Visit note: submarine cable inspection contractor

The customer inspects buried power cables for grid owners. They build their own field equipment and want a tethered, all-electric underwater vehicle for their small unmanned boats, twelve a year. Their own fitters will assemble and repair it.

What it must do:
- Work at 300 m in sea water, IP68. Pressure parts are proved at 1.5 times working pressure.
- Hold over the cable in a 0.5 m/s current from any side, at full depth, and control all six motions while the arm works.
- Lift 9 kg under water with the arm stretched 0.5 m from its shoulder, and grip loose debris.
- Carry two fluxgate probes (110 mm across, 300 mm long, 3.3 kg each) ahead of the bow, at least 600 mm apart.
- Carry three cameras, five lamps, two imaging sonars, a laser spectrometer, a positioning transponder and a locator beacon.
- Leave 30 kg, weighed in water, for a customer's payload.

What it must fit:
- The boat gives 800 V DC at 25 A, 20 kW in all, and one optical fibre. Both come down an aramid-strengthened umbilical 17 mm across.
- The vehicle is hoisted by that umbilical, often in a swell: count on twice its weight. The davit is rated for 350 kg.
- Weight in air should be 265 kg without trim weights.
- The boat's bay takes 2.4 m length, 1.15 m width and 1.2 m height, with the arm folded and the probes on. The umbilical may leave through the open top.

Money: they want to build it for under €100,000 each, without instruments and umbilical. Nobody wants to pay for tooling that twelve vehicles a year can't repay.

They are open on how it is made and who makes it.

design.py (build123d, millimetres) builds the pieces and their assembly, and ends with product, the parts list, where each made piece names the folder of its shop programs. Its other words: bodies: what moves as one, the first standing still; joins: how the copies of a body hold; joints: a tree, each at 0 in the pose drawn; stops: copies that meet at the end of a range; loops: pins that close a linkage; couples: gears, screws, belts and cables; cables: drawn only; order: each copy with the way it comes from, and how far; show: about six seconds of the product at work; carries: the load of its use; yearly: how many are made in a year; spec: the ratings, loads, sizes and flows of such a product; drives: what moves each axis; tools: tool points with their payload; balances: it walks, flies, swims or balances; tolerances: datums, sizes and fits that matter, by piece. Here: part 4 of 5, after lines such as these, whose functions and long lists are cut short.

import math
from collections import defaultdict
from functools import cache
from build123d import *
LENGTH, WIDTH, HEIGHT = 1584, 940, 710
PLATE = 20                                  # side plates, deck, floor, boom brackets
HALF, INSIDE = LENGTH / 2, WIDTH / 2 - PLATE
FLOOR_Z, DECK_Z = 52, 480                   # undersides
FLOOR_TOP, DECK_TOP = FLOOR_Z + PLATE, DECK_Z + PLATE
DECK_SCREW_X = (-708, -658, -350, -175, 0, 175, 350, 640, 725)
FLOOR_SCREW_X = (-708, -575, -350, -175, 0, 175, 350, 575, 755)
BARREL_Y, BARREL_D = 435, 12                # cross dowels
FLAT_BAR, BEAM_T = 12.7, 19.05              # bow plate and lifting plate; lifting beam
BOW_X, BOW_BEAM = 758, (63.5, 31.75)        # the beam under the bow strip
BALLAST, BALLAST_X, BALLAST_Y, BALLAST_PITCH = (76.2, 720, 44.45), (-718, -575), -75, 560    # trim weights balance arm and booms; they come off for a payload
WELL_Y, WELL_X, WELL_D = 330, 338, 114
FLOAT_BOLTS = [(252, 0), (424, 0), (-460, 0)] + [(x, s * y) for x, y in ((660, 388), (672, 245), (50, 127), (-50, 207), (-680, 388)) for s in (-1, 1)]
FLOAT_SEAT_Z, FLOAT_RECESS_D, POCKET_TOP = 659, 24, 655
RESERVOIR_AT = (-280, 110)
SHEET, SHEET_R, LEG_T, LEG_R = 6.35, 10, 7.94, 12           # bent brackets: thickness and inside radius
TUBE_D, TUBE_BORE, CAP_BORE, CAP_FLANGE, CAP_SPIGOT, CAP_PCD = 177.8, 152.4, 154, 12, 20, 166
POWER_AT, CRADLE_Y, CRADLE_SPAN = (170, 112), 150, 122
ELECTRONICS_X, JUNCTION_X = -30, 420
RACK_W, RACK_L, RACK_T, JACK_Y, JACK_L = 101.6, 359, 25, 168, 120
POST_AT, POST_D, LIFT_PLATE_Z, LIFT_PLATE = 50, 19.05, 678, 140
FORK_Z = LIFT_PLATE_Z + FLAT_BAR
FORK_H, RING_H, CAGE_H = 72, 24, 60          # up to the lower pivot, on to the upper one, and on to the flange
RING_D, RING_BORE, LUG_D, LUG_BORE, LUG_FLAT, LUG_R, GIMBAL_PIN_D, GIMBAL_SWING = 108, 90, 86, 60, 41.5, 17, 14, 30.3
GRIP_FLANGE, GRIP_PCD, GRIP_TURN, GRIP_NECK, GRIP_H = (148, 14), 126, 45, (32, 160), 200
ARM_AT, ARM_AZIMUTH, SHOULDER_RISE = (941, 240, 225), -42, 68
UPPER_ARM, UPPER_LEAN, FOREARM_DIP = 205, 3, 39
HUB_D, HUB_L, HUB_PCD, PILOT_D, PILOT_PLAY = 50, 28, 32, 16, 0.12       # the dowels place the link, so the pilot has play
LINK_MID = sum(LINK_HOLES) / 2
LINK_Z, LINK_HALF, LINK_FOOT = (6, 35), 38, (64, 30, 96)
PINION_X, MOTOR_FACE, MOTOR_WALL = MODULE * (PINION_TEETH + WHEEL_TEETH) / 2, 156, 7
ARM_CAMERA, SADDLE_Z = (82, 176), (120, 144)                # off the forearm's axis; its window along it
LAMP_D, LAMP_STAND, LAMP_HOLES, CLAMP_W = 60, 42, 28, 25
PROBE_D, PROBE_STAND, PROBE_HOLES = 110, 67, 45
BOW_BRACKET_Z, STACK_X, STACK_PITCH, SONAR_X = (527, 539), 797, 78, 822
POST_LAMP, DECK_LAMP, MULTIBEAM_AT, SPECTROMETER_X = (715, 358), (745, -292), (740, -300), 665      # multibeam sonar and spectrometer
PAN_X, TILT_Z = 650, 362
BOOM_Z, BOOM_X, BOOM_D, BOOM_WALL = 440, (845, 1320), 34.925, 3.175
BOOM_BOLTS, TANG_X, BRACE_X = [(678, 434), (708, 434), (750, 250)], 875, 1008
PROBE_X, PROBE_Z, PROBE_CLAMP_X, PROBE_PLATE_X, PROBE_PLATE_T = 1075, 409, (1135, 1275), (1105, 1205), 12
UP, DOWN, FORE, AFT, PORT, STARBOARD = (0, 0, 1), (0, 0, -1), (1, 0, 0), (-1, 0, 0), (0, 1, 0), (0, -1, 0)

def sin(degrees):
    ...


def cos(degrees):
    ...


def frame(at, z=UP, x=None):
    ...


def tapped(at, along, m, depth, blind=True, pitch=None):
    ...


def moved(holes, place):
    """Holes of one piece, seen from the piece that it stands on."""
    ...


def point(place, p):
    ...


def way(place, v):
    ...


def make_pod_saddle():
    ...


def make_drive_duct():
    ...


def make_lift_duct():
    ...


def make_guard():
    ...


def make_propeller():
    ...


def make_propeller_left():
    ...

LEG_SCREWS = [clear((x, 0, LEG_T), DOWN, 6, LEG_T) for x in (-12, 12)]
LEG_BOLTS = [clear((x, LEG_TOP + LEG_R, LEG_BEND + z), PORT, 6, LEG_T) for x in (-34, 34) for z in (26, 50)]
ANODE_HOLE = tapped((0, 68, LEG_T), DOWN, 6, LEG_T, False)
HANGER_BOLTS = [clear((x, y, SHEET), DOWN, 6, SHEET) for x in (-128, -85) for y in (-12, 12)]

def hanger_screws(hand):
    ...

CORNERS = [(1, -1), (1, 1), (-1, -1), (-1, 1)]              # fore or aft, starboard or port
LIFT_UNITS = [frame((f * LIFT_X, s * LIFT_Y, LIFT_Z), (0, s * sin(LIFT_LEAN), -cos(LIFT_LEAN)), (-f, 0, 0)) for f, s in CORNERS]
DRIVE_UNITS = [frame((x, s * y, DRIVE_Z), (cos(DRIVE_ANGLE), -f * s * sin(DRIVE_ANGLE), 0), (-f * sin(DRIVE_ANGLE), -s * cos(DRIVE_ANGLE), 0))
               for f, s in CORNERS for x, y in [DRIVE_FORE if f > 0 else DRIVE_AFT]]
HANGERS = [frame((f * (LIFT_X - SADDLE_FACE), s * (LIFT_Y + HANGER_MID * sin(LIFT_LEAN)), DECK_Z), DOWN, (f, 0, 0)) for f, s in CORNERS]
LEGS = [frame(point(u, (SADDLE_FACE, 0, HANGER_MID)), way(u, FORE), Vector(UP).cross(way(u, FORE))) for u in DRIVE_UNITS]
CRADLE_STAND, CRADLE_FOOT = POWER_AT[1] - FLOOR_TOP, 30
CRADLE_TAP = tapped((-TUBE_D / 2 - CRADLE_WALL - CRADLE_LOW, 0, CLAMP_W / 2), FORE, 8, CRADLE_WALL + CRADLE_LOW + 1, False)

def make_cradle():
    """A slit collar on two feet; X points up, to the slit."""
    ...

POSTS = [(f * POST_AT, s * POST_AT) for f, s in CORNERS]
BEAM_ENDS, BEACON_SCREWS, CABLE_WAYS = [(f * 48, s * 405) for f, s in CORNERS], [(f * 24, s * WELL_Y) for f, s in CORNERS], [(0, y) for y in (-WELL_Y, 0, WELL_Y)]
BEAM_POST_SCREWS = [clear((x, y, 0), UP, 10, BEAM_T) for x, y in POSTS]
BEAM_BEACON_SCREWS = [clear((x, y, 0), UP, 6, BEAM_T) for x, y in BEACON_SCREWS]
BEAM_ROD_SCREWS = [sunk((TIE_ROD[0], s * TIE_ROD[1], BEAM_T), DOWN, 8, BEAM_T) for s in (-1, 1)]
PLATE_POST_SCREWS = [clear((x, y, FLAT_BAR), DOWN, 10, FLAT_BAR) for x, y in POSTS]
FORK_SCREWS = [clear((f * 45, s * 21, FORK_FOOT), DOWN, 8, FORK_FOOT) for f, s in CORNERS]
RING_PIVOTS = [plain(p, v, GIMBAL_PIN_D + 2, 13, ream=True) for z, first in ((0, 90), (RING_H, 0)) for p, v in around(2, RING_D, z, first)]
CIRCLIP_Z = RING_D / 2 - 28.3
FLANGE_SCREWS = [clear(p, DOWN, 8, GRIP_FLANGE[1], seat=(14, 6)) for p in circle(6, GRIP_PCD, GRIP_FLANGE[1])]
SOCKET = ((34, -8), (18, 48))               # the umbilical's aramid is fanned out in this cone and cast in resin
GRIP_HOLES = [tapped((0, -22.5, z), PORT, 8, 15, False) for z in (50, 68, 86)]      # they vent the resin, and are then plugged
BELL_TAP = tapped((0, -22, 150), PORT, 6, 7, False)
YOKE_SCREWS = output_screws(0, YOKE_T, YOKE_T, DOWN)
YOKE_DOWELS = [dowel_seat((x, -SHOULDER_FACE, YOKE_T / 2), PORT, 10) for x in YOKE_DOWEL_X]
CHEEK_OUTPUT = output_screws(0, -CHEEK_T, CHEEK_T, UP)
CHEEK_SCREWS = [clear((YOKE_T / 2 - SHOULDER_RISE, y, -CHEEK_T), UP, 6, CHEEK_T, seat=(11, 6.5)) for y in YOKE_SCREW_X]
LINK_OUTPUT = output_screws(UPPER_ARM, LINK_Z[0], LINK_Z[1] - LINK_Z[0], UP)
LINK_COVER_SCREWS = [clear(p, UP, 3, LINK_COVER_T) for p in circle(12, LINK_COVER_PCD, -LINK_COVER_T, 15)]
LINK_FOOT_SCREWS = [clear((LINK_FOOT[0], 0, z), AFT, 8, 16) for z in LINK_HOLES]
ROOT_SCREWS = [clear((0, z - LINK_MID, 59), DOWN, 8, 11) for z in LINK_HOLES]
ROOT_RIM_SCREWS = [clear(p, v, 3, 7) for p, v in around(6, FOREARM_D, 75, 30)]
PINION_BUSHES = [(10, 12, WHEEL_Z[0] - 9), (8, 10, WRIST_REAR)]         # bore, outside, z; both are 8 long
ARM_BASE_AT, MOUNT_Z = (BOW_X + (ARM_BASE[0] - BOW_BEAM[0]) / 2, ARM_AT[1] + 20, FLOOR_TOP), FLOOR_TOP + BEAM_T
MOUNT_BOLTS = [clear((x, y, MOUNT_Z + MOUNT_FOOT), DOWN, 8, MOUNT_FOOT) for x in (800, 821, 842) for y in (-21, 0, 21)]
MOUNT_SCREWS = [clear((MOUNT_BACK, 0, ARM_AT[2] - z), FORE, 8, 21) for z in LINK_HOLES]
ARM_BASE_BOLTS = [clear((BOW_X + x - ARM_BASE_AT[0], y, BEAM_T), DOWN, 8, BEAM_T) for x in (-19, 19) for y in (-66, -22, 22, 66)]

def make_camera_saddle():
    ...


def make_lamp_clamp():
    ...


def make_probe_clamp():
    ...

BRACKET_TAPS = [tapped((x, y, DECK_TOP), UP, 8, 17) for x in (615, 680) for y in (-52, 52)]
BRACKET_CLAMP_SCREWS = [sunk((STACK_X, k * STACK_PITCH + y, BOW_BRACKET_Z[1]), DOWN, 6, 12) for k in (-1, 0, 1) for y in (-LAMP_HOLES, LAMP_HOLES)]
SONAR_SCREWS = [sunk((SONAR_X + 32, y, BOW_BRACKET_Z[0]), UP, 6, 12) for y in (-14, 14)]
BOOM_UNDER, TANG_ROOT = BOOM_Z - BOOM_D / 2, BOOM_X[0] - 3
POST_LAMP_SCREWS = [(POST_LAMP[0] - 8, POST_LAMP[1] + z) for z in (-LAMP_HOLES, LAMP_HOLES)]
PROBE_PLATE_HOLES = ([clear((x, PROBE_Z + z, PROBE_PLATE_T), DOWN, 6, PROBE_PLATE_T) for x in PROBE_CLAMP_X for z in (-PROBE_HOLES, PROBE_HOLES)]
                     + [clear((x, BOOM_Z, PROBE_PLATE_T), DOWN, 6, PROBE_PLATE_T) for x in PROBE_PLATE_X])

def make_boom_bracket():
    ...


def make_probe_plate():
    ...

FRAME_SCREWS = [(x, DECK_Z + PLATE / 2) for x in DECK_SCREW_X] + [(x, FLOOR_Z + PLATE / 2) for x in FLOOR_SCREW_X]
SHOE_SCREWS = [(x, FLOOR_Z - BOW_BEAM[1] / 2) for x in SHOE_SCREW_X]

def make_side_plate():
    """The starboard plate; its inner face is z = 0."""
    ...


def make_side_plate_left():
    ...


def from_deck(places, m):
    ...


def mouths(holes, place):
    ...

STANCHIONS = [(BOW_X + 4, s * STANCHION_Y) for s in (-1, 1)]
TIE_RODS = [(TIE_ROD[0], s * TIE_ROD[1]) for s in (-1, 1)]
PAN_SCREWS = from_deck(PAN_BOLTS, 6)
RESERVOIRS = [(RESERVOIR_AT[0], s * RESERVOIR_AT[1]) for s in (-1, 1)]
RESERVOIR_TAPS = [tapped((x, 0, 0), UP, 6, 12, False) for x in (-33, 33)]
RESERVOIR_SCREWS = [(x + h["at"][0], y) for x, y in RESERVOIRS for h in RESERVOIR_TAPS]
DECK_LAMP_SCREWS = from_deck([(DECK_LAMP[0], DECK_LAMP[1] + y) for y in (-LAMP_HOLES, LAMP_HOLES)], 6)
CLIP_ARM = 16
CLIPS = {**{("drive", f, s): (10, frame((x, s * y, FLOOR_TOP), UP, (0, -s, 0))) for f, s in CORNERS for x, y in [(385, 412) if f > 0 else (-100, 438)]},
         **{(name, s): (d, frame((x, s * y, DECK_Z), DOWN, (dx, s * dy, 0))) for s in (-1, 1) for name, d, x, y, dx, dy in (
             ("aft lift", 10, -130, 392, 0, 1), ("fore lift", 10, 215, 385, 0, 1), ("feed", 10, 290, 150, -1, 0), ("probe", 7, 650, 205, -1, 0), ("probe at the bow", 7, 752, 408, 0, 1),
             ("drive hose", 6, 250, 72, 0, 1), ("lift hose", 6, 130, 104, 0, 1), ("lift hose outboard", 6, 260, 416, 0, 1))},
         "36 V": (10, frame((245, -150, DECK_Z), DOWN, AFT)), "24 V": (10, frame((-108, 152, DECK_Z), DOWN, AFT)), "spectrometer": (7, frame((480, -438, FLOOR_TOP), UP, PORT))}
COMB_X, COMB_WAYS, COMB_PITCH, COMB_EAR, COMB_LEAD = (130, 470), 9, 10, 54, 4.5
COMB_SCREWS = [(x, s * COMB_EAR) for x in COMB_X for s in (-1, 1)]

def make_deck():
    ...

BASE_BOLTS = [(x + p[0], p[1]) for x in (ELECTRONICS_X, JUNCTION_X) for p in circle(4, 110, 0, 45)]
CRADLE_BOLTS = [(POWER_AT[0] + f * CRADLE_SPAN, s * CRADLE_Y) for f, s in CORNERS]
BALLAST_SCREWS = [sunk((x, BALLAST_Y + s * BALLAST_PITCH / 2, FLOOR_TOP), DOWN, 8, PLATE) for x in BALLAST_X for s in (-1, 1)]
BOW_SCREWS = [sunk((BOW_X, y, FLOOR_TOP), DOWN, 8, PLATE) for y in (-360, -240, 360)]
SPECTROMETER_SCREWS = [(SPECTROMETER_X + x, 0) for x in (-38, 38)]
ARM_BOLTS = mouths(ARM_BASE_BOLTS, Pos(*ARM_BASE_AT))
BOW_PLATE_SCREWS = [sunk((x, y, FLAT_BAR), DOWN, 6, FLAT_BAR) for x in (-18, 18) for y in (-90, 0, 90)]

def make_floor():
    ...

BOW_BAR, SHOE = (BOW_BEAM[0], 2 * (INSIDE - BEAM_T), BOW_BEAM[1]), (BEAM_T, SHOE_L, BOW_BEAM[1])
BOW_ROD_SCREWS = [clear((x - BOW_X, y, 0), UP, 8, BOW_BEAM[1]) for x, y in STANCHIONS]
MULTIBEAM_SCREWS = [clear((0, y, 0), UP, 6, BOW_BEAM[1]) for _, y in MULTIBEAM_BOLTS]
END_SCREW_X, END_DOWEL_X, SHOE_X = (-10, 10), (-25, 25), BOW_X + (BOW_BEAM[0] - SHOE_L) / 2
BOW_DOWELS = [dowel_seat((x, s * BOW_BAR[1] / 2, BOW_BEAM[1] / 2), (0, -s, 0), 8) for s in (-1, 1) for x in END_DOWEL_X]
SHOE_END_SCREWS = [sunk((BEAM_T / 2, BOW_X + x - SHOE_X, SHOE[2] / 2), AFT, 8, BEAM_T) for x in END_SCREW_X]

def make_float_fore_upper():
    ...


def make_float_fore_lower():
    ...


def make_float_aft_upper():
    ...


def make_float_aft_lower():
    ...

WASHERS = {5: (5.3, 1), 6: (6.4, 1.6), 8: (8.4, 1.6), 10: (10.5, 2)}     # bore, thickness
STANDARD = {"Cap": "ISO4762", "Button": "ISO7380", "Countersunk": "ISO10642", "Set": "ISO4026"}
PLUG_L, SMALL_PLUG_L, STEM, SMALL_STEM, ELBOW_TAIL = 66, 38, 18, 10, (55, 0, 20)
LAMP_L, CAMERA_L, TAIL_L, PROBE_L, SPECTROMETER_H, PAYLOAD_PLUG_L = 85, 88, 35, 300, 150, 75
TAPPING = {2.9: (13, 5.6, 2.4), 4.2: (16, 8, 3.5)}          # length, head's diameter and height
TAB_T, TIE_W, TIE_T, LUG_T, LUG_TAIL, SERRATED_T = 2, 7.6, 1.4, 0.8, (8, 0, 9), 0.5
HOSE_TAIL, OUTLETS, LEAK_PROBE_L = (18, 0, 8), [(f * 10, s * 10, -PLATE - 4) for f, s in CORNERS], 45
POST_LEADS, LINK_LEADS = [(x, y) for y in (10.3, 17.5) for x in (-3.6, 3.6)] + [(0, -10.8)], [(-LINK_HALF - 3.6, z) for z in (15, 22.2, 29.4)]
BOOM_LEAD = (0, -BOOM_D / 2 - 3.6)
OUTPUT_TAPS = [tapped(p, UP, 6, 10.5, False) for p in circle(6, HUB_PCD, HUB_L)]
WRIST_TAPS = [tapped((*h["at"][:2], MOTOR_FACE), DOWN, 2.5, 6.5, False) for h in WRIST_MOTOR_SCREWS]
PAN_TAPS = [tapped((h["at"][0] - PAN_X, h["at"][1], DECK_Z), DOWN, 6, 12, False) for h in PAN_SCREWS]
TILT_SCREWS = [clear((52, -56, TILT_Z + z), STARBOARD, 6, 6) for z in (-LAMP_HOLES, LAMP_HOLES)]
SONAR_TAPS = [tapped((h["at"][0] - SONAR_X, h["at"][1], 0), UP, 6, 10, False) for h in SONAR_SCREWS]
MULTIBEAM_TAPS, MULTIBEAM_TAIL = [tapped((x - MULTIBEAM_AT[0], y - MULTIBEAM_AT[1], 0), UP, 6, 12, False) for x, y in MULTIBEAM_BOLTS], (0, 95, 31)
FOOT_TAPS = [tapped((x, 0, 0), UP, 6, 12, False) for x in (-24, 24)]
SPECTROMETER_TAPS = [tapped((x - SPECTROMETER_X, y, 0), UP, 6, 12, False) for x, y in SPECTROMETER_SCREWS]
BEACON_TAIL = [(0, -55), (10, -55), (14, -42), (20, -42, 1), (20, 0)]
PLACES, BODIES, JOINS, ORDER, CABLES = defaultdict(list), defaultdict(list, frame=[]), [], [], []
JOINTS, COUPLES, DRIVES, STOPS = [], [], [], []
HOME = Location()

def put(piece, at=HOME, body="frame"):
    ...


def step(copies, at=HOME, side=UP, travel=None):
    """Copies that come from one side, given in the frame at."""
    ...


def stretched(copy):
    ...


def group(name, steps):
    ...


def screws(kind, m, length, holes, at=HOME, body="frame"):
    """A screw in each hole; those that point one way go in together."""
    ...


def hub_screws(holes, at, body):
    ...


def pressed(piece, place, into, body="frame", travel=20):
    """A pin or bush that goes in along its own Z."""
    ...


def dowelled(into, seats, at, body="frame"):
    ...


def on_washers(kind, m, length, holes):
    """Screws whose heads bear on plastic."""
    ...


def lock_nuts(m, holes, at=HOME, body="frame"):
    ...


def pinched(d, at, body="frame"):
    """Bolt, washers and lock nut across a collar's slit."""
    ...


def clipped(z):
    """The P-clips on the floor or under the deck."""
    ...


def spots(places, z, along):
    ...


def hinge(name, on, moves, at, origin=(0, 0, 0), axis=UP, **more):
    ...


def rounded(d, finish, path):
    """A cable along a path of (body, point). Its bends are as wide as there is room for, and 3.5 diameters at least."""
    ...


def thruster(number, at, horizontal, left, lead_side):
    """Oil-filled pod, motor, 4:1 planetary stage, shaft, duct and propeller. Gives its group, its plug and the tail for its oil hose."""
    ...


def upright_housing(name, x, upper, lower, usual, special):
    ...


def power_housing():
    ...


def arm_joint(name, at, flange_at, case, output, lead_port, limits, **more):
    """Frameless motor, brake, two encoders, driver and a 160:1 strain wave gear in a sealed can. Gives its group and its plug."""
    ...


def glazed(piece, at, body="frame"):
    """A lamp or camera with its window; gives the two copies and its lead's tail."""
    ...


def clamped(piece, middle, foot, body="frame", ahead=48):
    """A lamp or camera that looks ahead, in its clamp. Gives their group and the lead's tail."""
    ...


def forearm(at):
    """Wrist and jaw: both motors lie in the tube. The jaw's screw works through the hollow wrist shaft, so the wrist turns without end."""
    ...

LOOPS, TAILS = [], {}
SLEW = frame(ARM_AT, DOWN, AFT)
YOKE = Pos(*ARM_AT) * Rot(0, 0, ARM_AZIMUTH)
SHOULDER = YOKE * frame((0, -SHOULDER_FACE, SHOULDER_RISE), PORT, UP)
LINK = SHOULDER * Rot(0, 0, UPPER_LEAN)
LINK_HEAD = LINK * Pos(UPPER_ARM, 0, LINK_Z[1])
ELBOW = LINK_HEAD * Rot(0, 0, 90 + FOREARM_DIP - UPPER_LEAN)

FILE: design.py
FOREARM = ELBOW * frame((0, 0, LINK_MID), FORE, STARBOARD)
POST_TIE, LINK_TIE = Pos(*STANCHIONS[1], 320), LINK * frame((110, 0, 0), FORE, PORT)
SONAR_TIE, BOOM_Y = Pos(*STANCHIONS[0], 260), WIDTH / 2 + PLATE / 2
BOOM_TIES = {s: frame((BOOM_X[0] + 13, s * BOOM_Y, BOOM_Z), FORE, (0, 0, -s)) for s in (-1, 1)}


def build_arm():
    slew, TAILS["slew"] = arm_joint("slew", SLEW, YOKE * Rot(180, 0, 0), "frame", "yoke", 0, [-28, 112], after={"elbow": -60})
    shoulder, TAILS["shoulder"] = arm_joint("shoulder", LINK, SHOULDER, "upper arm", "yoke", 0, [-20, 100])
    elbow, TAILS["elbow"] = arm_joint("elbow", ELBOW, LINK_HEAD, "forearm", "upper arm", 1, [-120, 10])
    hand, TAILS["forearm"] = forearm(FOREARM)
    camera, TAILS["arm camera"] = glazed("Camera", FOREARM * Pos(ARM_CAMERA[0], 0, ARM_CAMERA[1]), "forearm")
    band, saddle = put("Band clamp", FOREARM, "forearm"), put("Camera saddle", FOREARM, "forearm")
    JOINS.extend([[band, "Forearm tube-1", "clamp"], [band, camera[0], "clamp"], [band, saddle, "clamp"]])
    mount, cover, foot = Pos(0, ARM_AT[1], 0), LINK * Pos(UPPER_ARM, 0, LINK_Z[0]), put("Yoke foot", YOKE, "yoke")
    yoke = group("yoke foot", step(foot) + dowelled(foot, YOKE_DOWELS, YOKE, "yoke"))
    upper = group("upper arm", step(shoulder) + step(put("Upper arm", LINK, "upper arm"), LINK, FORE, 40) + screws("Cap", 8, 25, LINK_FOOT_SCREWS, LINK, "upper arm")
                  + step(put("Yoke cheek", SHOULDER, "yoke"), SHOULDER, DOWN, 15) + hub_screws(CHEEK_OUTPUT, SHOULDER, "yoke"))
    lower = group("elbow and forearm", step(elbow) + step(put("Forearm root", FOREARM, "forearm"), FOREARM, UP, 40) + screws("Cap", 8, 20, ROOT_SCREWS, FOREARM, "forearm")
                  + step(hand, FOREARM, UP, 30) + screws("Button", 3, 12, ROOT_RIM_SCREWS, FOREARM, "forearm")
                  + step(saddle, FOREARM, FORE, 20) + step(camera, FOREARM, FORE, 20) + [{"put": [band], "in_place": "opened"}])
    return group("arm", step(put("Arm mount", mount)) + step(slew, HOME, FORE, 40) + screws("Cap", 8, 30, MOUNT_SCREWS, mount)
                 + step(yoke, HOME, UP, 15) + hub_screws(YOKE_SCREWS, YOKE, "yoke")
                 + [{"put": [upper], "path": [list(way(SHOULDER, (0, 0, -10))), [0, 0, 120]]}] + screws("Cap", 6, 20, CHEEK_SCREWS, SHOULDER, "yoke")
                 + step(lower, LINK, UP, 30) + hub_screws(LINK_OUTPUT, LINK, "upper arm")
                 + step(put("Link cover", cover, "upper arm"), LINK, DOWN, 15) + screws("Button", 3, 8, LINK_COVER_SCREWS, cover, "upper arm"))


def barrel_nuts(xs, z):
    return step([put("Barrel nut", Pos(x, s * BARREL_Y, z + 0.5)) for x in xs for s in (-1, 1)], HOME, UP, 25)

def build_bow_beam(at):
    beam = put("Bow beam", at)
    steps = step(beam) + dowelled(beam, BOW_DOWELS, at)
    for s in (-1, 1):
        shoe = frame((SHOE_X, s * (INSIDE - BEAM_T / 2), FLOOR_Z - SHOE[2] * (s < 0)), (0, 0, -s), (0, s, 0))
        steps += step(put("Beam shoe", shoe), shoe, FORE, 20) + screws("Countersunk", 8, 35, SHOE_END_SCREWS, shoe)
    return group("bow beam", steps)


def build_floor():
    electronics, TAILS["electronics"] = upright_housing("electronics housing", ELECTRONICS_X, "Control board", "Carrier modem", "Connector",
                                                        {0: "Fibre connector", 5: "Supply connector 24 V", 11: "Depth sensor"})
    junction, TAILS["junction"] = upright_housing("distribution housing", JUNCTION_X, "Distribution board", "Contactor deck", "Load connector",
                                                  {4: "Feed connector", 5: "Penetrator", 6: "Feed connector", 7: "Supply connector 36 V", 12: "Fibre connector"})
    power, TAILS["power"] = power_housing()
    beam, plate, base = Pos(BOW_X, 0, FLOOR_Z - BOW_BEAM[1]), Pos(BOW_X, 0, FLOOR_TOP), Pos(*ARM_BASE_AT)
    steps = (step(put("Floor")) + step(build_bow_beam(beam), HOME, DOWN, 20) + screws("Countersunk", 8, 40, BOW_SCREWS)
             + step([put("Ballast bar", Pos(x, BALLAST_Y, FLOOR_Z - BALLAST[2])) for x in BALLAST_X], HOME, DOWN, 20) + screws("Countersunk", 8, 35, BALLAST_SCREWS)
             + step([put("Floor sleeve", Pos(x, y, FLOOR_Z)) for x, y, _ in ARM_BOLTS], HOME, UP, 25) + step(put("Arm base", base), HOME, UP, 20) + screws("Cap", 8, 60, ARM_BASE_BOLTS, base)
             + step(put("Bow plate", plate), HOME, UP, 25) + screws("Countersunk", 6, 45, BOW_PLATE_SCREWS, plate)
             + step([put("Stanchion", Pos(x, y, FLOOR_TOP + FLAT_BAR)) for x, y in STANCHIONS], HOME, UP, 20) + screws("Cap", 8, 80, BOW_ROD_SCREWS, beam)
             + step(put("Multibeam sonar", Pos(*MULTIBEAM_AT, FLOOR_TOP)), HOME, UP, 20) + screws("Cap", 6, 60, MULTIBEAM_SCREWS, beam)
             + step(electronics, HOME, UP, 20) + step(junction, HOME, UP, 20) + on_washers("Button", 8, 35, spots(BASE_BOLTS, FLOOR_Z, UP))
             + step(put("Spectrometer", Pos(SPECTROMETER_X, 0, FLOOR_TOP)), HOME, UP, 45) + on_washers("Button", 6, 30, spots(SPECTROMETER_SCREWS, FLOOR_Z, UP))
             + clipped(FLOOR_TOP))
    held = step(power)
    for s in (-1, 1):
        at = frame((POWER_AT[0], s * CRADLE_Y - CLAMP_W / 2, POWER_AT[1]), PORT, UP)
        cradle = put("Cradle", at)
        JOINS.append([cradle, "Power tube-1", "clamp"])
        held += step(cradle, HOME, (0, s, 0), 160) + screws("Set", 8, 20, [CRADLE_TAP], at) + pinched(TUBE_D, at)
    return (steps + step(group("power housing in its cradles", held), HOME, UP, 120) + on_washers("Cap", 8, 65, spots(CRADLE_BOLTS, FLOOR_TOP + CRADLE_FOOT, DOWN))
            + lock_nuts(8, spots(CRADLE_BOLTS, FLOOR_Z, UP)))


def pivot_pins(holes, at, lugs, body):
    """Each passes through a bush of the ring, is pressed into a lug, and takes a circlip inside it."""
    steps = []
    for h in holes:
        place = at * frame(h["at"], h["along"])
        steps += pressed("Gimbal pin", place, lugs, body, 35) + stretched(put("Circlip", place * Pos(0, 0, CIRCLIP_Z + 0.05), body))
    return steps


def build_lifting_head():
    plate, fork_at, ring_at = Pos(0, 0, LIFT_PLATE_Z), Pos(0, 0, FORK_Z), Pos(0, 0, FORK_Z + FORK_H)
    cage_at = ring_at * Pos(0, 0, RING_H)
    top, body = cage_at * Pos(0, 0, CAGE_H) * Rot(0, 0, GRIP_TURN), "termination"
    fork, hoop, cage = put("Lifting fork", fork_at), put("Gimbal ring", ring_at, "gimbal ring"), put("Lifting cage", cage_at, body)
    disc, grip, resin = put("Grip flange", top, body), put("Cable grip", top, body), put("Resin cone", top, body)
    JOINS.extend([[grip, disc, "press"], [resin, grip, "glue"]])
    termination = group("termination", step(disc) + step(grip, HOME, DOWN, 175) + [{"put": [resin], "in_place": "poured"}] + screws("Set", 8, 8, [dict(h, seat=(8, 2)) for h in GRIP_HOLES], top, body)
                        + step(put("Bell mouth", top, body), HOME, UP, 30) + screws("Set", 6, 6, [BELL_TAP], top, body))
    bushed = group("gimbal ring", step(hoop) + [s for h in RING_PIVOTS for s in pressed("Gimbal bush", ring_at * frame(h["at"], h["along"]) * Pos(0, 0, 2), hoop, "gimbal ring")])
    steps = (step(put("Lifting plate", plate), HOME, UP, 40) + screws("Cap", 10, 30, PLATE_POST_SCREWS, plate) + step(fork, HOME, UP, 20) + screws("Cap", 8, 25, FORK_SCREWS, fork_at)
             + step(bushed, HOME, UP, 40) + pivot_pins(RING_PIVOTS[:2], ring_at, fork, "frame") + step(cage, HOME, UP, 40) + pivot_pins(RING_PIVOTS[2:], ring_at, cage, body))
    for name, on, moves, at, axis, pair in (("gimbal pitch", "frame", "gimbal ring", ring_at, PORT, [fork, hoop]), ("gimbal roll", "gimbal ring", body, cage_at, FORE, [hoop, cage])):
        hinge(name, on, moves, at, axis=axis, range=[-GIMBAL_SWING, GIMBAL_SWING], holds_by="load")       # the umbilical's pull sets it
        STOPS.extend({"joint": name, "at": s * GIMBAL_SWING, "between": pair} for s in (-1, 1))
    return steps + step(termination, HOME, UP, 20) + screws("Cap", 8, 20, FLANGE_SCREWS, top, body)


def build_deck():
    beam, pan = Pos(0, 0, DECK_Z - BEAM_T), Pos(PAN_X, 0, 0)
    yoke = group("lifting beam", step(put("Lifting beam", beam)) + step([put("Tie rod", Pos(x, y, FLOOR_TOP)) for x, y in TIE_RODS], HOME, DOWN, 20)
                 + screws("Countersunk", 8, 35, BEAM_ROD_SCREWS, beam))
    steps = (step(put("Deck")) + step(yoke, HOME, DOWN, 20) + step([put("Lifting post", Pos(x, y, DECK_Z)) for x, y in POSTS], HOME, UP, 30)
             + screws("Cap", 10, 40, BEAM_POST_SCREWS, beam) + screws("Countersunk", 8, 35, from_deck(BEAM_ENDS, 8)) + clipped(DECK_Z)
             + step([put("Cable comb", frame((x, 0, DECK_Z), DOWN, FORE)) for x in COMB_X], HOME, DOWN, 20)
             + step([put("Tapping screw 4.2", frame((x, y, DECK_Z - TAB_T), DOWN)) for x, y in COMB_SCREWS], HOME, DOWN, 25)
             + step([put("Compensator", Pos(x, y, DECK_TOP)) for x, y in RESERVOIRS], HOME, UP, 30) + on_washers("Cap", 6, 30, spots(RESERVOIR_SCREWS, DECK_Z, UP)))
    for hanger, (f, s) in zip(HANGERS, CORNERS):
        steps += (step(put("Thruster hanger" if f * s < 0 else "Thruster hanger left", hanger), HOME, DOWN, 20) + screws("Countersunk", 6, 35, from_deck(mouths(HANGER_BOLTS, hanger), 6))
                  + lock_nuts(6, HANGER_BOLTS, hanger))
    for k, (unit, leg, (f, s)) in enumerate(zip(DRIVE_UNITS, LEGS, CORNERS), 1):
        pod, TAILS["drive", f, s], TAILS["drive hose", f, s] = thruster(k, unit, True, f * s > 0, (-f, 0, 0))
        hung = group(f"thruster {k} on its leg", step(pod) + step(put("Pod saddle", unit), unit, FORE, 20) + step(put("Thruster leg", leg), unit, FORE, 20) + screws("Cap", 6, 30, LEG_SCREWS, leg)
                     + step(put("Anode", leg * Pos(*ANODE_HOLE["at"])), leg, UP, 15) + screws("Cap", 6, 12, spots([ANODE_HOLE["at"]], LEG_T + 6, DOWN), leg))
        steps += step(hung, HOME, DOWN, 20) + screws("Countersunk", 6, 40, from_deck(mouths(LEG_BOLTS, leg), 6)) + lock_nuts(6, LEG_BOLTS, leg)
    unit = [put("Pan base", pan), put("Pan head", pan, "pan head"), put("Tilt cradle", pan, "tilt cradle")]
    camera, TAILS["pan camera"] = clamped("Camera", (PAN_X + 52, -62 - LAMP_STAND, TILT_Z), PORT, "tilt cradle", 40)
    head = group("pan and tilt", step(unit) + step(camera, HOME, STARBOARD, 20) + screws("Cap", 6, 20, TILT_SCREWS, pan, "tilt cradle"))
    hinge("pan", "frame", "pan head", pan, (0, 0, 410), range=[-45, 45])
    hinge("tilt", "pan head", "tilt cradle", pan, (0, -46, TILT_Z), PORT, range=[-30, 60])
    DRIVES.extend({"joint": name, "by": unit[k:k + 2], "rated": 8, "peak": 10, "speed": 30} for k, name in enumerate(("pan", "tilt")))
    lamp, TAILS["deck lamp"] = clamped("Lamp", (*DECK_LAMP, DECK_Z - LAMP_STAND), UP)
    row = []
    for k, piece in ((-1, "Lamp"), (0, "Camera"), (1, "Lamp")):
        fitted, TAILS["stack", k] = clamped(piece, (STACK_X, k * STACK_PITCH, BOW_BRACKET_Z[0] - LAMP_STAND), UP)
        row.append(fitted)
    stack = group("bow stack", step(put("Bow bracket")) + [s for fitted in row for s in step(fitted, HOME, DOWN, 20)] + screws("Countersunk", 6, 25, BRACKET_CLAMP_SCREWS)
                  + step(put("Scanning sonar", Pos(SONAR_X, 0, BOW_BRACKET_Z[1])), HOME, UP, 20) + screws("Countersunk", 6, 20, SONAR_SCREWS))
    steps += (step(stack, HOME, UP, 90) + on_washers("Cap", 8, 35, spots([h["at"] for h in BRACKET_TAPS], DECK_Z, UP))
              + step(head, HOME, DOWN, 20) + [dict(s, travel=75) for s in screws("Countersunk", 6, 30, PAN_SCREWS)]
              + step(lamp, HOME, DOWN, 20) + screws("Countersunk", 6, 35, DECK_LAMP_SCREWS)
              + step([put("Transponder", Pos(0, -WELL_Y, DECK_TOP)), put("Beacon", Pos(0, WELL_Y, DECK_TOP))], HOME, UP, 60) + screws("Cap", 6, 50, BEAM_BEACON_SCREWS, beam))
    return group("deck", steps)


def build_float():
    steps = []
    for end in ("fore", "aft"):
        lower, upper = put(f"Float {end} lower"), put(f"Float {end} upper")
        JOINS.append([lower, upper, "glue"])
        steps += step(group(f"{end} float", step(lower) + step(upper, HOME, UP, 20)), HOME, UP, 450)
    steps += step([put("Washer M8", Pos(x, y, FLOAT_SEAT_Z)) for x, y in FLOAT_BOLTS], HOME, UP, 65) + screws("Cap", 8, 180, spots(FLOAT_BOLTS, FLOAT_SEAT_Z + WASHERS[8][1], DOWN))
    for k, (unit, hanger, (f, s)) in enumerate(zip(LIFT_UNITS, HANGERS, CORNERS), 5):
        pod, TAILS["lift", f, s], TAILS["lift hose", f, s] = thruster(k, unit, False, f * s > 0, FORE)
        seat = group(f"thruster {k} with its saddle", step(pod) + step(put("Pod saddle", unit), unit, FORE, 20))
        bolts = screws("Cap", 6, 30, hanger_screws(-f * s), hanger)[0]["put"]
        steps += step(seat, HOME, (0, s, 0), 300) + [{"put": bolts, "path": [[-35 * f, 0, 0], [0, 0, -60], [0, 200 * s, 0]]}]
    return steps


def build_side(s):
    """Side plate, boom and probe of one side."""
    out, face = (0, s, 0), lambda y, places: [dict(at=(x, s * y, z), along=(0, -s, 0)) for x, z in places]
    sheet = lambda y, thick: frame((0, s * y + thick * (s > 0), 0), STARBOARD, FORE)
    plate_y = BOOM_Y - BOOM_D / 2 - PROBE_PLATE_T
    lamp, TAILS["post lamp", s] = clamped("Lamp", (POST_LAMP_SCREWS[0][0], s * (INSIDE - LAMP_STAND), POST_LAMP[1]), out, ahead=35)
    side = put("Side plate left" if s > 0 else "Side plate", sheet(INSIDE, PLATE))
    steps = (step(side, HOME, out, 60) + on_washers("Button", 6, 45, face(WIDTH / 2, FRAME_SCREWS)) + on_washers("Button", 8, 40, face(WIDTH / 2, SHOE_SCREWS))
             + step(put("Boom bracket", sheet(WIDTH / 2, PLATE)), HOME, out, 20) + on_washers("Button", 8, 55, face(WIDTH / 2 + PLATE, BOOM_BOLTS))
             + lock_nuts(8, [dict(h, along=out) for h in face(INSIDE, BOOM_BOLTS)])
             + step(lamp, HOME, FORE, 220) + on_washers("Button", 6, 55, face(WIDTH / 2 + PLATE, POST_LAMP_SCREWS)))
    probe_at = frame((PROBE_X, s * (plate_y - PROBE_STAND), PROBE_Z), FORE)
    clamps = [frame((x - CLAMP_W / 2, s * (plate_y - PROBE_STAND), PROBE_Z), FORE, (0, -s, 0)) for x in PROBE_CLAMP_X]
    holders, probe = [put("Probe clamp", c) for c in clamps], [put("Probe", probe_at), put("Locking sleeve", probe_at)]
    JOINS.extend([holder, probe[0], "clamp"] for holder in holders)
    head = group(f"probe holder {'port' if s > 0 else 'starboard'}", step(put("Probe plate", sheet(plate_y, PROBE_PLATE_T))) + step(holders, HOME, (0, -s, 0), 20)
                 + screws("Button", 6, 25, face(plate_y + PROBE_PLATE_T, [h["at"][:2] for h in PROBE_PLATE_HOLES[:4]])))
    plate_bolts = [(x, BOOM_Z) for x in PROBE_PLATE_X]
    TAILS["probe", s] = probe_at * frame((0, 0, -85), DOWN)
    boom, plug = put("Boom", Pos(0, s * BOOM_Y, BOOM_Z)), put("Tube plug", frame((BOOM_X[1], s * BOOM_Y, BOOM_Z), FORE))
    JOINS.append([plug, boom, "press"])
    return (steps + step(boom, HOME, FORE, 200) + step(plug, HOME, FORE, 20) + screws("Button", 6, 45, spots([(TANG_X, s * BOOM_Y)], BOOM_Z + BOOM_D / 2, DOWN))
            + step(put("Lock nut M6", frame((TANG_X, s * BOOM_Y, BOOM_UNDER), DOWN)), HOME, DOWN, 15) + screws("Button", 6, 50, spots([(BRACE_X, s * BOOM_Y)], BOOM_Z + BOOM_D / 2, DOWN))
            + step(head, HOME, (0, -s, 0), 20) + screws("Button", 6, 60, face(BOOM_Y + BOOM_D / 2, plate_bolts))
            + lock_nuts(6, [dict(h, along=out) for h in face(plate_y, plate_bolts)]) + step(probe, HOME, FORE, 330) + [x for c in clamps for x in pinched(PROBE_D, c)])


def build_harness():
    """The connector that hangs in the spectrometer's lead, and the ties of the leads at the bow."""
    ties = [put("Stanchion tie", POST_TIE), put("Arm tie", LINK_TIE, "upper arm"), put("Lead tie", SONAR_TIE), *[put("Boom tie", at) for at in BOOM_TIES.values()]]
    JOINS.extend([tie, holder, "tie"] for tie, holder in zip(ties, ("Stanchion-2", "Upper arm-1", "Stanchion-1", "Boom-1", "Boom-2")))
    return step([put(piece, PAYLOAD) for piece in ("Payload plug", "Payload socket")], HOME, STARBOARD, 80) + [{"put": [tie], "in_place": "tied"} for tie in ties]


# Screws in metal threads take a medium threadlocker, which keeps the sea out of them. It doesn't insulate: threads, anode seats and earth seats are masked
# for anodising, so each housing, pod and arm joint is one conductor with its zinc anode. Threads in plastics lock by their own grip.
PAYLOAD = frame((55, -432, 210), (sin(24), 0, cos(24)))      # this connector hangs free in its lead; it is counted to the frame
STEPS = (build_floor() + step(build_arm(), HOME, UP, 20) + screws("Cap", 8, 45, MOUNT_BOLTS, Pos(0, ARM_AT[1], 0))
         + step(build_deck(), HOME, UP, 450) + screws("Countersunk", 8, 35, from_deck(STANCHIONS, 8)) + on_washers("Button", 8, 35, spots(TIE_RODS, FLOOR_Z, UP))
         + barrel_nuts(FLOOR_SCREW_X, FLOOR_Z) + barrel_nuts(DECK_SCREW_X, DECK_Z) + build_lifting_head() + build_float() + build_side(-1) + build_side(1) + build_harness())
ORDER += STEPS

# ================================================================ cables
# Rails: the umbilical brings 800 V, 25 A, through the main contactor and fuses in the distribution housing to both ends of the power housing.
#   Two converters there work in parallel and give 300 V, 30 A each, to the eight thrusters. Two more share 36 V, 20 A and 24 V, 10 A.
#   The boards make their own 5 V and 3.3 V. The stop button at the surface cuts the 800 V, and the contactor drops: all drives stop and the brakes close.
#   The supply floats, and the insulation monitor trips it. The three housings and the eight pods have earth studs, wired to the earth cores of their leads.
#   Each service has its own pin pattern and key, so no plug goes into a socket of another voltage.
# Thrusters: a 300 V, 8 A drive in each pod feeds the stator and reads its Hall sensors; one lead carries power, earth and RS-485 from an isolated port of a bus hub.
# Slew, shoulder, elbow: the joint board drives motor and brake, limits the current to 2.1 A and reads both encoders; one lead each, 36 V and RS-485, from the distribution board.
# Wrist, jaw: the forearm drive feeds both motors and reads their encoders; one lead, 36 V, 3 A and RS-485, from the distribution board.
# Lamps: fused and switched at 36 V, 1.7 A each, on the distribution board. The sea cools them: the depth sensor keeps them off in air.
# Cameras, sonars, spectrometer: one lead each, with 24 V from the control board and Ethernet from the modem's switch, which sends it up the fibre.
# Pan and tilt, probes, beacons, depth sensor: 24 V and RS-485, one lead each, from the control board. A leak probe in each dry housing goes to its board.
def lead(d, start, out, end, back, *corners, on="frame", finish="black rubber"):
    """From one plug to another; it leaves them straight, by out and back. A corner may name the body that it moves with."""
    rounded(d, finish, [("frame", start.position), ("frame", point(start, (0, 0, out))), *(((*c[3:], "frame")[0], Vector(c[:3])) for c in corners),
                        (on, point(end, (0, 0, back))), (on, end.position)])


def held(at, body="frame", straight=45):
    """Two corners that take a lead straight through a clip or tie, along the Z of at."""
    return [(*point(at, (0, 0, z)), body) for z in (-straight, straight)]


def in_clip(name, going, straight=45):
    d, at = CLIPS[name]
    return held(frame(point(at, (CLIP_ARM, 0, d / 2 + 1)), going), straight=straight)


def in_combs(lane, combs=COMB_X):
    return [(x, lane * COMB_PITCH, DECK_Z - COMB_LEAD) for x in (combs[0] - 35, *combs, combs[-1] + 35)]


def hose(kind, f, s, out, back, *corners):
    """Oil from the compensator of its side to a pod."""
    x, y, z = OUTLETS[CORNERS.index((f, s if kind == "lift" else -s))]
    lead(6, frame((RESERVOIR_AT[0] + x, s * RESERVOIR_AT[1] + y, DECK_TOP + z), DOWN), out, TAILS[f"{kind} hose", f, s], back, *corners, finish="black plastic")


def down_the_post(k):
    return held(POST_TIE * frame((*POST_LEADS[k], 0), DOWN))


def up_the_arm(k):
    return held(LINK_TIE * Pos(*LINK_LEADS[k], 0), "upper arm")


POWER, JUNCTION, ELECTRONICS = TAILS["power"], TAILS["junction"], TAILS["electronics"]
TAILS.update({"scanning sonar": frame((SONAR_X - 80, 0, BOW_BRACKET_Z[1] + 26), AFT), "multibeam": Pos(*MULTIBEAM_AT, FLOOR_TOP) * frame(MULTIBEAM_TAIL, PORT),
              "pan": frame((PAN_X - 65, 0, 450), AFT), "spectrometer": Pos(SPECTROMETER_X, 0, FLOOR_TOP + SPECTROMETER_H + 30),
              **{("beacon", s): frame((0, s * WELL_Y, DECK_TOP + BEACON_TAIL[0][1]), DOWN) for s in (-1, 1)}})
UMBILICAL_Z, GRIP_Z = 400, FORK_Z + FORK_H + RING_H + CAGE_H
rounded(17, "yellow plastic", [("frame", Vector(p)) for p in (JUNCTION[5].position, (JUNCTION[5].position.X, 0, UMBILICAL_Z), (230, 0, UMBILICAL_Z - 4), (130, 0, UMBILICAL_Z), (0, 0, UMBILICAL_Z), (0, 0, FORK_Z))]
        + [("termination", Vector(0, 0, GRIP_Z + z)) for z in (SOCKET[0][1], GRIP_H)]
        + [("frame", Vector(p)) for p in ((0, 0, 1330), (0, 430, 1420), (75, 600, 1050), (330, 600, 440), (440, 640, 9), (460, 900, 9))])
lead(10, JUNCTION[6], 90, POWER[-1][5], 45, *in_clip(("feed", -1), STARBOARD), (250, -335, 395))    # 800 V to the starboard converters
lead(10, POWER[-1][4], 30, TAILS["lift", 1, -1], 25, (70, -415, 460), *in_clip(("fore lift", -1), FORE))    # lift thruster, starboard fore
lead(10, POWER[-1][3], 125, TAILS["drive", 1, -1], 60, (250, -420, 100), *in_clip(("drive", 1, -1), FORE), (620, -385, 85), (665, -175, 100))    # drive thruster, starboard fore
lead(10, POWER[-1][1], 45, TAILS["lift", -1, -1], 120, (90, -345, 400), (-15, -410, 415), *in_clip(("aft lift", -1), AFT), (-300, -425, 455))    # lift thruster, starboard aft
lead(10, POWER[-1][2], 85, TAILS["drive", -1, -1], 60, (60, -420, 85), *in_clip(("drive", -1, -1), AFT), (-240, -410, 130))    # drive thruster, starboard aft
lead(10, JUNCTION[4], 45, POWER[1][1], 50, *in_clip(("feed", 1), PORT), (250, 350, 405))    # 800 V to the port converters
lead(10, POWER[1][2], 50, TAILS["lift", 1, 1], 25, (115, 315, 470), *in_clip(("fore lift", 1), FORE))    # lift thruster, port fore
lead(10, POWER[1][3], 125, TAILS["drive", 1, 1], 60, (250, 420, 100), *in_clip(("drive", 1, 1), FORE), (620, 385, 85), (665, 175, 100))    # drive thruster, port fore
lead(10, POWER[1][5], 45, TAILS["lift", -1, 1], 120, (90, 345, 400), (-15, 410, 415), *in_clip(("aft lift", 1), AFT), (-300, 425, 455))    # lift thruster, port aft
lead(10, POWER[1][4], 85, TAILS["drive", -1, 1], 60, (60, 420, 85), *in_clip(("drive", -1, 1), AFT), (-240, 410, 130))    # drive thruster, port aft
lead(10, POWER[-1][0], 40, JUNCTION[7], 70, (180, -300, 440), *in_clip("36 V", PORT), (260, -60, 420))    # 36 V to the distribution board
lead(10, POWER[1][0], 40, ELECTRONICS[5], 100, (150, 300, 400), (-100, 260, 420), *in_clip("24 V", STARBOARD))    # 24 V and thruster bus to the control board
lead(7, ELECTRONICS[0], 30, JUNCTION[12], 100, (60, -20, 400), (55, -5, 450), *in_combs(0, COMB_X[:1]), (330, -10, 450))    # fibre, and the buses of arm and lamps
lead(7, JUNCTION[10], 90, TAILS["post lamp", 1], 35, (590, 200, 420))    # post lamp, port
lead(7, JUNCTION[8], 65, TAILS["post lamp", -1], 35, (595, -215, 405))    # post lamp, starboard
lead(7, JUNCTION[9], 90, TAILS["deck lamp"], 60, (560, -160, 440))    # deck lamp
lead(7, JUNCTION[0], 100, TAILS["stack", 1], 17, (600, 90, 450), (690, 80, 450))    # bow lamp, port
lead(7, JUNCTION[13], 110, TAILS["stack", -1], 10, (600, -90, 450), (670, -90, 450))    # bow lamp, starboard
lead(7, ELECTRONICS[13], 10, TAILS["stack", 0], 30, (35, -15, 440), *in_combs(-1), (635, -45, 440), (680, -45, 420), (710, 35, 395))    # bow camera
lead(7, ELECTRONICS[1], 85, TAILS["scanning sonar"], 30, *in_combs(2), (605, 55, 460), (715, 105, 460), (715, 105, 555))    # scanning sonar
lead(7, ELECTRONICS[10], 110, TAILS["pan"], 30, (60, 12, 450), *in_combs(1))    # pan and tilt
lead(7, ELECTRONICS[9], 10, TAILS["pan camera"], 30, *in_combs(-2), (535, -55, 430), (470, -185, 315), (510, -95, 295), on="tilt cradle")    # pan camera
lead(7, ELECTRONICS[8], 10, TAILS["multibeam"], 45, *in_combs(-3), (635, -155, 435), (705, -235, 420), *held(SONAR_TIE * frame((*POST_LEADS[4], 0), DOWN)))    # multibeam sonar
lead(7, ELECTRONICS[4], 60, TAILS["beacon", 1], 50, (-90, 230, 390))    # beacon
lead(7, ELECTRONICS[6], 60, TAILS["beacon", -1], 50, (-90, -230, 390))    # transponder
lead(7, ELECTRONICS[3], 65, TAILS["probe", 1], 15, (70, 65, 455), *in_combs(4), (600, 115, 470), *in_clip(("probe", 1), PORT), (640, 405, 465),
     *in_clip(("probe at the bow", 1), FORE, 25), *held(BOOM_TIES[1] * Pos(*BOOM_LEAD, 0), straight=20))    # probe, port
lead(7, ELECTRONICS[7], 15, TAILS["probe", -1], 10, (75, -75, 455), *in_combs(-4), (595, -110, 470), *in_clip(("probe", -1), STARBOARD), (590, -420, 470),
     *in_clip(("probe at the bow", -1), FORE, 25), *held(BOOM_TIES[-1] * Pos(*BOOM_LEAD, 0), straight=20))    # probe, starboard
lead(7, JUNCTION[1], 45, TAILS["slew"], 40, (620, 90, 400), (750, 120, 410), *down_the_post(4), (830, 110, 120))    # slew
lead(7, JUNCTION[2], 55, TAILS["shoulder"], 45, (610, 155, 405), *down_the_post(3), (785, 215, 200), (815, 345, 210), on="upper arm")    # shoulder
lead(7, JUNCTION[3], 60, TAILS["elbow"], 50, (610, 165, 380), *down_the_post(2), (780, 180, 135), (860, 275, 240), (865, 270, 290, "upper arm"), *up_the_arm(0),
     (855, 295, 535, "upper arm"), on="forearm")    # elbow
lead(7, JUNCTION[11], 20, TAILS["forearm"], 35, (580, 95, 400), *down_the_post(0), (770, 165, 120), (805, 280, 195), (860, 320, 335, "upper arm"), *up_the_arm(1),
     (860, 295, 615, "upper arm"), (985, 375, 580, "forearm"), on="forearm")    # wrist and jaw
lead(7, ELECTRONICS[2], 50, TAILS["arm camera"], 115, *in_combs(3), (650, 110, 450), (725, 155, 420), *down_the_post(1), (800, 180, 120), (855, 285, 220),
     (890, 270, 295, "upper arm"), *up_the_arm(2), (885, 310, 610, "upper arm"), on="forearm")    # arm camera
lead(7, ELECTRONICS[12], 100, TAILS["spectrometer"], 15, (40, -225, 440), tuple(point(PAYLOAD, (0, 0, 250))), tuple(point(PAYLOAD, (0, 0, -143))), (105, -425, 80),
     *in_clip("spectrometer", FORE), (635, -395, 95), (700, -85, 45), (690, -40, 300))    # spectrometer, through its in-line connector
hose("drive", 1, -1, 25, 25, (65, -90, 455), *in_clip(("drive hose", -1), FORE), (485, -75, 380), (615, -205, 305))
hose("lift", 1, -1, 30, 50, (35, -110, 425), *in_clip(("lift hose", -1), FORE), (185, -415, 465), *in_clip(("lift hose outboard", -1), FORE, 25), (350, -425, 405))
hose("drive", -1, -1, 60, 40, (-280, -330, 380))
hose("lift", -1, -1, 45, 80, (-320, -330, 400))
hose("drive", 1, 1, 35, 35, (145, 105, 460), *in_clip(("drive hose", 1), FORE), (510, 105, 345), (615, 175, 275))
hose("lift", 1, 1, 35, 20, (35, 145, 425), *in_clip(("lift hose", 1), FORE), (190, 420, 465), *in_clip(("lift hose outboard", 1), FORE, 25), (360, 435, 410))
hose("drive", -1, 1, 60, 40, (-280, 330, 380))
hose("lift", -1, 1, 45, 80, (-320, 330, 400))


# ================================================================ pieces
BLACK, ANODISED, STAINLESS, YELLOW = "black plastic", "#1c1c20 anodised", "stainless steel", "#f7d40a paint"
MADE = {
    ("HDPE", "#26262a plastic"): ["Side plate", "Side plate left", "Deck", "Floor", "Cradle", "Boom bracket"],
    ("foam", YELLOW): ["Float fore upper", "Float fore lower", "Float aft upper", "Float aft lower"],      # rigid closed-cell PVC buoyancy foam, 250 kg/m3, good for 300 m
    ("acetal (POM)", BLACK): ["Pod saddle", "Lamp clamp", "Probe clamp", "Probe plate", "Camera saddle", "Guard"],
    ("PA12", BLACK): ["Drive duct", "Lift duct"],
    ("PA12", "dark grey plastic"): ["Propeller", "Propeller left"],
    ("aluminium 6061-T6", ANODISED): ["Pod nose", "Pod housing", "Pod cap", "Power tube", "Upright tube", "Power cap", "Connector lid", "Housing base", "Joint housing", "Seal cover", "Rear cover",
                                      "Arm mount", "Yoke foot", "Yoke cheek", "Upper arm", "Forearm root", "Forearm tube", "Wrist housing", "Wrist gland",
                                      "Arm base", "Bow bracket", "Bow beam", "Beam shoe", "Boom"],
    ("aluminium 6061-T6", "aluminium"): ["Bearing plate", "Motor plate", "Bow plate", "Converter rack"],
    ("aluminium 5052-H32", "aluminium"): ["Thruster hanger", "Thruster hanger left"],
    ("aluminium 5052-H32", ANODISED): ["Thruster leg", "Link cover"],
    ("stainless steel 316", STAINLESS): ["Propeller shaft", "Propeller hub", "Pod rotor shaft", "Joint rotor shaft", "Output hub", "Push rod", "Claw head", "Finger", "Stanchion", "Tie rod",
                                         "Lifting post", "Lifting plate", "Lifting fork", "Gimbal ring", "Gimbal pin", "Lifting cage", "Grip flange", "Cable grip", "Bell mouth"],
    ("stainless steel 17-4PH", STAINLESS): ["Wrist shaft"],       # the bar is bought aged to H1150, for the sake of the teeth
    ("stainless steel 316", "black paint"): ["Ballast bar"],
    ("titanium grade 5", "#85858a anodised"): ["Lifting beam"],       # 316 could yield at the middle hole when the vehicle is hoisted in a swell
    ("alloy steel 42CrMo4", "steel"): ["Wrist pinion"],
    ("FR4", "green plastic"): ["Control board", "Distribution board", "Joint board"],
}


def female(holes):
    return [{"male": False, "d": h["d"], "pitch": h["pitch"], "from": list(h["at"]), "to": list(Vector(h["at"]) + Vector(h["along"]) * h["depth"])} for h in holes]


def stem(d, pitch, length):
    return [{"male": True, "d": d, "pitch": pitch, "from": [0, 0, 0], "to": [0, 0, -length]}]


def unit(name, grams, finish=BLACK, material="aluminium 6061-T6", **more):
    return {"bought": name, "grams": grams, "finish": finish, "material": material, **more}


GEARBOX = "planetary gearbox set 40 mm, 4:1, 12 N m"
POD_MOTOR = "frameless BLDC motor 60 x 45, 300 V 1.7 kW 7600 rpm, with Hall sensors"
JOINT_MOTOR = "frameless BLDC motor 60 x 16, 36 V 1.5 A 0.8 N m 450 rpm"
REDUCER = "flat strain wave reducer unit size 25, 85 x 37, 160:1, with crossed-roller output bearing"
BRAKE = "spring-applied brake 36 V 1 N m"
ENCODER = "absolute magnetic ring encoder, 19 bit, 5 V supply, SPI at 3.3 V"
JAW_DRIVE = "ball screw actuator 8 x 2 with 26 mm geared BLDC motor 36 V 30 W and encoder"
WRIST_DRIVE = "geared BLDC servo motor 22 mm, 36 V 25 W 4.5 N m, with encoder and a flat on its shaft"
PAN_TILT = "subsea pan and tilt actuator 24 V 20 W, oil-filled, worm drives"
LAMP = "subsea LED lamp 36 V 60 W"
CAMERA = "subsea wide-angle Ethernet camera 24 V 4 W"
PROBE = "three-axis fluxgate probe 24 V 2 W"
INLINE = "in-line wet-mate connector pair, 8 pins, 300 V 5 A"
THRUST_BEARING = "angular contact ball bearing 7005 AC, 25 x 47 x 12"
STEEL = dict(finish="steel", material="alloy steel 42CrMo4")
BOUGHT = {
    "Pod stator": unit(POD_MOTOR, 560, "copper", "copper"), "Pod rotor": unit(POD_MOTOR, 220, **STEEL),
    "Ring gear": unit(GEARBOX, 125, **STEEL), "Planet carrier": unit(GEARBOX, 100, **STEEL), "Sun gear": unit(GEARBOX, 6, **STEEL),
    "Thruster drive": unit("potted BLDC drive 300 V 8 A, RS-485", 45),
    "Joint stator": unit(JOINT_MOTOR, 190, "copper", "copper"), "Joint rotor": unit(JOINT_MOTOR, 70, **STEEL),
    "Circular spline": unit(REDUCER, 680, **STEEL), "Flexspline": unit(REDUCER, 420, **STEEL, threads=female(OUTPUT_TAPS)), "Wave generator": unit(REDUCER, 100, **STEEL),
    "Brake body": unit(BRAKE, 75, **STEEL), "Brake disc": unit(BRAKE, 15, **STEEL),
    "Encoder head": unit("read head for " + ENCODER, 14, "green plastic"), "Encoder ring": unit("scale ring for " + ENCODER, 25, **STEEL), "Encoder magnet": {"bought": "MAGNET 6x3"},
    "Jaw motor": unit(JAW_DRIVE, 170), "Jaw screw": unit(JAW_DRIVE, 24, **STEEL),
    "Jaw nut": unit(JAW_DRIVE, 20, **STEEL, threads=[{"male": True, "d": 14, "pitch": 1, "from": [0, 0, 170], "to": [0, 0, 184]}]),
    "Wrist motor": unit(WRIST_DRIVE, 125, threads=female(moved(WRIST_TAPS, Pos(-PINION_X, 0, 0)))), "Wrist motor shaft": unit(WRIST_DRIVE, 6, **STEEL),
    "Forearm drive": unit("potted two-axis servo drive 36 V 3 A, RS-485", 40),
    "Band clamp": unit("worm-drive band clamp 12 mm, 316", 35, STAINLESS, "stainless steel 316", flexible=True),
    "Pan base": unit(PAN_TILT, 900, threads=female(PAN_TAPS)), "Pan head": unit(PAN_TILT, 1100), "Tilt cradle": unit(PAN_TILT, 150),
    "Lamp": unit(LAMP, 480), "Lamp window": unit(LAMP, 25, "clear", "glass"), "Camera": unit(CAMERA, 430), "Camera window": unit(CAMERA, 25, "clear", "glass"),
    "Scanning sonar": unit("scanning imaging sonar 24 V 10 W, Ethernet", 1100, threads=female(SONAR_TAPS)),

    "Multibeam sonar": unit("multibeam imaging sonar 24 V 35 W, Ethernet", 1400, threads=female(MULTIBEAM_TAPS)),
    "Transponder": unit("USBL transponder 24 V 10 W", 2300, threads=female(FOOT_TAPS)), "Beacon": unit("locator beacon 24 V 5 W", 2200, threads=female(FOOT_TAPS)),
    "Spectrometer": unit("subsea laser breakdown spectrometer 24 V 60 W, Ethernet", 3200, threads=female(SPECTROMETER_TAPS)),
    "Probe": unit(PROBE, 3300, "white plastic", "acetal (POM)"), "Locking sleeve": unit(PROBE, 20, "red plastic", "acetal (POM)"),
    "Thruster converter": unit("DC converter 800 V to 300 V 9 kW, cooled through its base plate, with fused outputs", 3100, "aluminium"),
    "Auxiliary converter": unit("DC converter 800 V to 36 V and 24 V 1 kW, cooled through its base plate", 400, "aluminium"),
    "Bus hub": unit("potted RS-485 hub, 4 isolated and terminated ports, 24 V 2 W", 70),
    "Carrier modem": unit("fibre multiplexer board with 8-port gigabit Ethernet switch and two RS-485 ports, 24 V 8 W", 160, "green plastic"),
    "Leak probe": unit("leak probe, two contacts, 3.3 V", 3, material="ABS"),
    "Contactor deck": unit("main contactor 900 V 50 A with coil supply, fuses and insulation monitor", 620, "dark grey plastic"),
    "Attitude sensor": unit("compass and attitude sensor unit 24 V 1 W", 70, "orange plastic"),
    "Depth sensor": unit("pressure sensor 40 bar, 24 V 0.3 W, M16x1.5", 90, STAINLESS, "stainless steel 316", threads=stem(16, 1.5, STEM)),
    **{piece: unit(f"keyed wet-mate connector pair, {pins}, M16x1.5", 120, threads=stem(16, 1.5, STEM)) for piece, pins in {
        "Connector": "8 pins for Ethernet and 24 V, 300 V 5 A", "Feed connector": "3 pins, 1 kV 25 A", "Thruster connector": "6 pins, 600 V 10 A", "Load connector": "4 pins, 300 V 5 A",
        "Supply connector 36 V": "2 pins, 300 V 25 A", "Supply connector 24 V": "5 pins, 300 V 15 A"}.items()},
    "Fibre connector": unit("hybrid connector pair, one fibre and 4 pins, 300 V 5 A, M16x1.5", 120, threads=stem(16, 1.5, STEM)),
    "Penetrator": unit("umbilical penetrator 1 kV 30 A with fibre, M16x1.5", 150, threads=stem(16, 1.5, STEM)),
    "Elbow connector": unit("keyed right-angle wet-mate connector pair, 6 pins, 600 V 10 A, M16x1.5", 120, threads=stem(16, 1.5, STEM)),
    "Small connector": unit("keyed wet-mate connector pair, 4 pins, 300 V 5 A, M10x1", 30, threads=stem(10, 1, SMALL_STEM)),
    "Payload plug": unit(INLINE, 60, "blue plastic", "acetal (POM)"), "Payload socket": unit(INLINE, 50, "red plastic", "acetal (POM)"),
    "Sealing plug": unit("sealing plug M10x1 with face seal", 7, STAINLESS, "stainless steel 316", threads=stem(10, 1, 8)),
    "Anode plug": unit("sealing plug M10x1 with face seal and zinc anode", 13, "zinc", "zinc", threads=stem(10, 1, 8)),
    "Hose elbow": unit("swivel elbow M10x1 for 6 mm hose, with face seal", 14, STAINLESS, "stainless steel 316", threads=stem(10, 1, 8)),
    "Compensator": unit("spring-loaded rolling diaphragm oil compensator 250 ml, 0.3 bar, with level rod, relief valve and four outlets", 780, material="acetal (POM)", threads=female(RESERVOIR_TAPS)),
    **{f"Rotary seal {d}": unit(f"PTFE rotary seal with NBR energiser for a {d} mm shaft, ISO 7425-2, 200 bar", 2, "black rubber", "rubber NBR") for d in (30, HUB_D)},
    "Bonded seal": unit("bonded seal M6, 6.7 x 10 x 1, 316 and NBR", 0.3, STAINLESS, "stainless steel 316"),
    "Bearing 7005 outer": unit(THRUST_BEARING, 50, **STEEL), "Bearing 7005 inner": unit(THRUST_BEARING, 25, **STEEL),
    **{f"Pinion bush {bore}": unit(f"sintered bronze bush {bore} x {outer} x 8", 2, "brass", "sintered bronze") for bore, outer, _ in PINION_BUSHES},
    "Gimbal bush": unit("polymer plain bush 14 x 16 x 10, 80 MPa", 0.7, "grey plastic", "acetal (POM)"),
    "Circlip": unit("circlip DIN 471 14 x 1, stainless", 0.7, STAINLESS, "stainless steel 316", flexible=True),
    "Propeller washer": unit("large washer ISO 7093 M10, A4", 12, STAINLESS, "stainless steel 316"),
    "Contact washer": unit("serrated safety washer M5, 5.3 x 9, A4", 0.2, STAINLESS, "stainless steel 316"),
    "Floor sleeve": unit("spacer 16 x 8.3 x 20, 316", 23, STAINLESS, "stainless steel 316"), "Jack stud": {"bought": f"ROD M8x{JACK_L}"},
    "Finger bush": unit("polymer plain bush 6 x 8 x 18", 0.6, "grey plastic", "acetal (POM)"),
    "Resin cone": unit("socketing resin, two-part, poured", 30, "#8a6a30 plastic", "resin"),
    "Earth lug": unit("ring terminal M4 for 2.5 mm2, earth", 1.5, "brass", "brass C260"), "Toothed washer": unit("toothed lock washer DIN 6798 M4", 0.2, STAINLESS, "stainless steel 316"),
    "Cable comb": unit("cable comb for nine 7 mm leads, nylon", 9, material="PA6"),
    **{f"P-clip {d}": unit(f"P-clip {d} mm, nylon", 2, material="PA6") for d in (6, 7, 10)},
    **{tie: unit("cable tie 7.6 mm, weatherproof", 3, material="PA6", flexible=True) for tie in ("Stanchion tie", "Arm tie", "Lead tie", "Boom tie")},
    "Anode": unit("zinc anode 46 x 14", 135, "zinc", "zinc"),
    "Barrel nut": unit("cross dowel M6, 12 x 19, 316", 14, STAINLESS, "stainless steel 316", threads=female([tapped((0, BARREL_D / 2, PLATE / 2 - 0.5), STARBOARD, 6, BARREL_D)])),
    "Spacer M4x40": unit("spacer 8 x 4.3 x 40", 4, "aluminium"), "Spacer M4x60": unit("spacer 8 x 4.3 x 60", 6, "aluminium"), "Spacer M3x6": unit("spacer 6 x 3.3 x 6", 0.4, "aluminium"),
    **{f"Tapping screw {d}": {"bought": f"TAPPING {d}x{size[0]}"} for d, size in TAPPING.items()}, "Tube plug": unit("ribbed tube plug 35", 7, material="HDPE"),
}
for piece in PLACES:
    kind, *_, size = piece.split() * 2
    if kind in STANDARD and " screw M" in piece:
        BOUGHT[piece] = {"bought": f"{STANDARD[kind]} {size}"}
    elif kind == "Lip":
        BOUGHT[piece] = unit(f"radial shaft seal {size}x7 NBR", 8, "black rubber", "rubber NBR")
    elif kind in ("O-ring", "Pin", "Lock", "Washer") or piece.endswith(("inner", "outer")):
        BOUGHT[piece] = {"bought": {"O-ring": f"ORING {size}", "Pin": f"ISO2338 {size}", "Lock": f"ISO7040 {size}", "Washer": f"ISO7089 {size}", "Bearing": f"BEARING {piece.split()[1]}"}[kind]}
for piece in (f"Bearing {size} {race}" for size in ("608", "6002", "6805") for race in ("inner", "outer")):
    BOUGHT[piece]["clearance"] = "C3"       # tight seats take up a part of it
for entry in BOUGHT.values():
    if entry["bought"].startswith(("ISO", "DIN", "TAPPING")):
        entry.update(material="stainless steel 316", finish=STAINLESS)


def ahead(turns):
    """Left-handed propellers turn the other way."""
    return {f"propeller {k}": -360 * turns * f * s for k, (f, s) in enumerate(2 * CORNERS, 1)}


def copies(piece, solid):
    return [at * solid for at in PLACES[piece]]


if __name__ == "__main__":
    assembly = Compound(children=[
        *copies("Side plate", make_side_plate()),  # Side plate
        *copies("Side plate left", make_side_plate_left()),  # Side plate left
        *copies("Deck", make_deck()),  # Deck
        *copies("Floor", make_floor()),  # Floor
        *copies("Cradle", make_cradle()),  # Cradle
        *copies("Boom bracket", make_boom_bracket()),  # Boom bracket
        *copies("Float fore upper", make_float_fore_upper()),  # Float fore upper
        *copies("Float fore lower", make_float_fore_lower()),  # Float fore lower
        *copies("Float aft upper", make_float_aft_upper()),  # Float aft upper
        *copies("Float aft lower", make_float_aft_lower()),  # Float aft lower
        *copies("Pod saddle", make_pod_saddle()),  # Pod saddle
        *copies("Lamp clamp", make_lamp_clamp()),  # Lamp clamp
        *copies("Probe clamp", make_probe_clamp()),  # Probe clamp
        *copies("Probe plate", make_probe_plate()),  # Probe plate
        *copies("Camera saddle", make_camera_saddle()),  # Camera saddle
        *copies("Guard", make_guard()),  # Guard
        *copies("Drive duct", make_drive_duct()),  # Drive duct
        *copies("Lift duct", make_lift_duct()),  # Lift duct
        *copies("Propeller", make_propeller()),  # Propeller
        *copies("Propeller left", make_propeller_left()),  # Propeller left
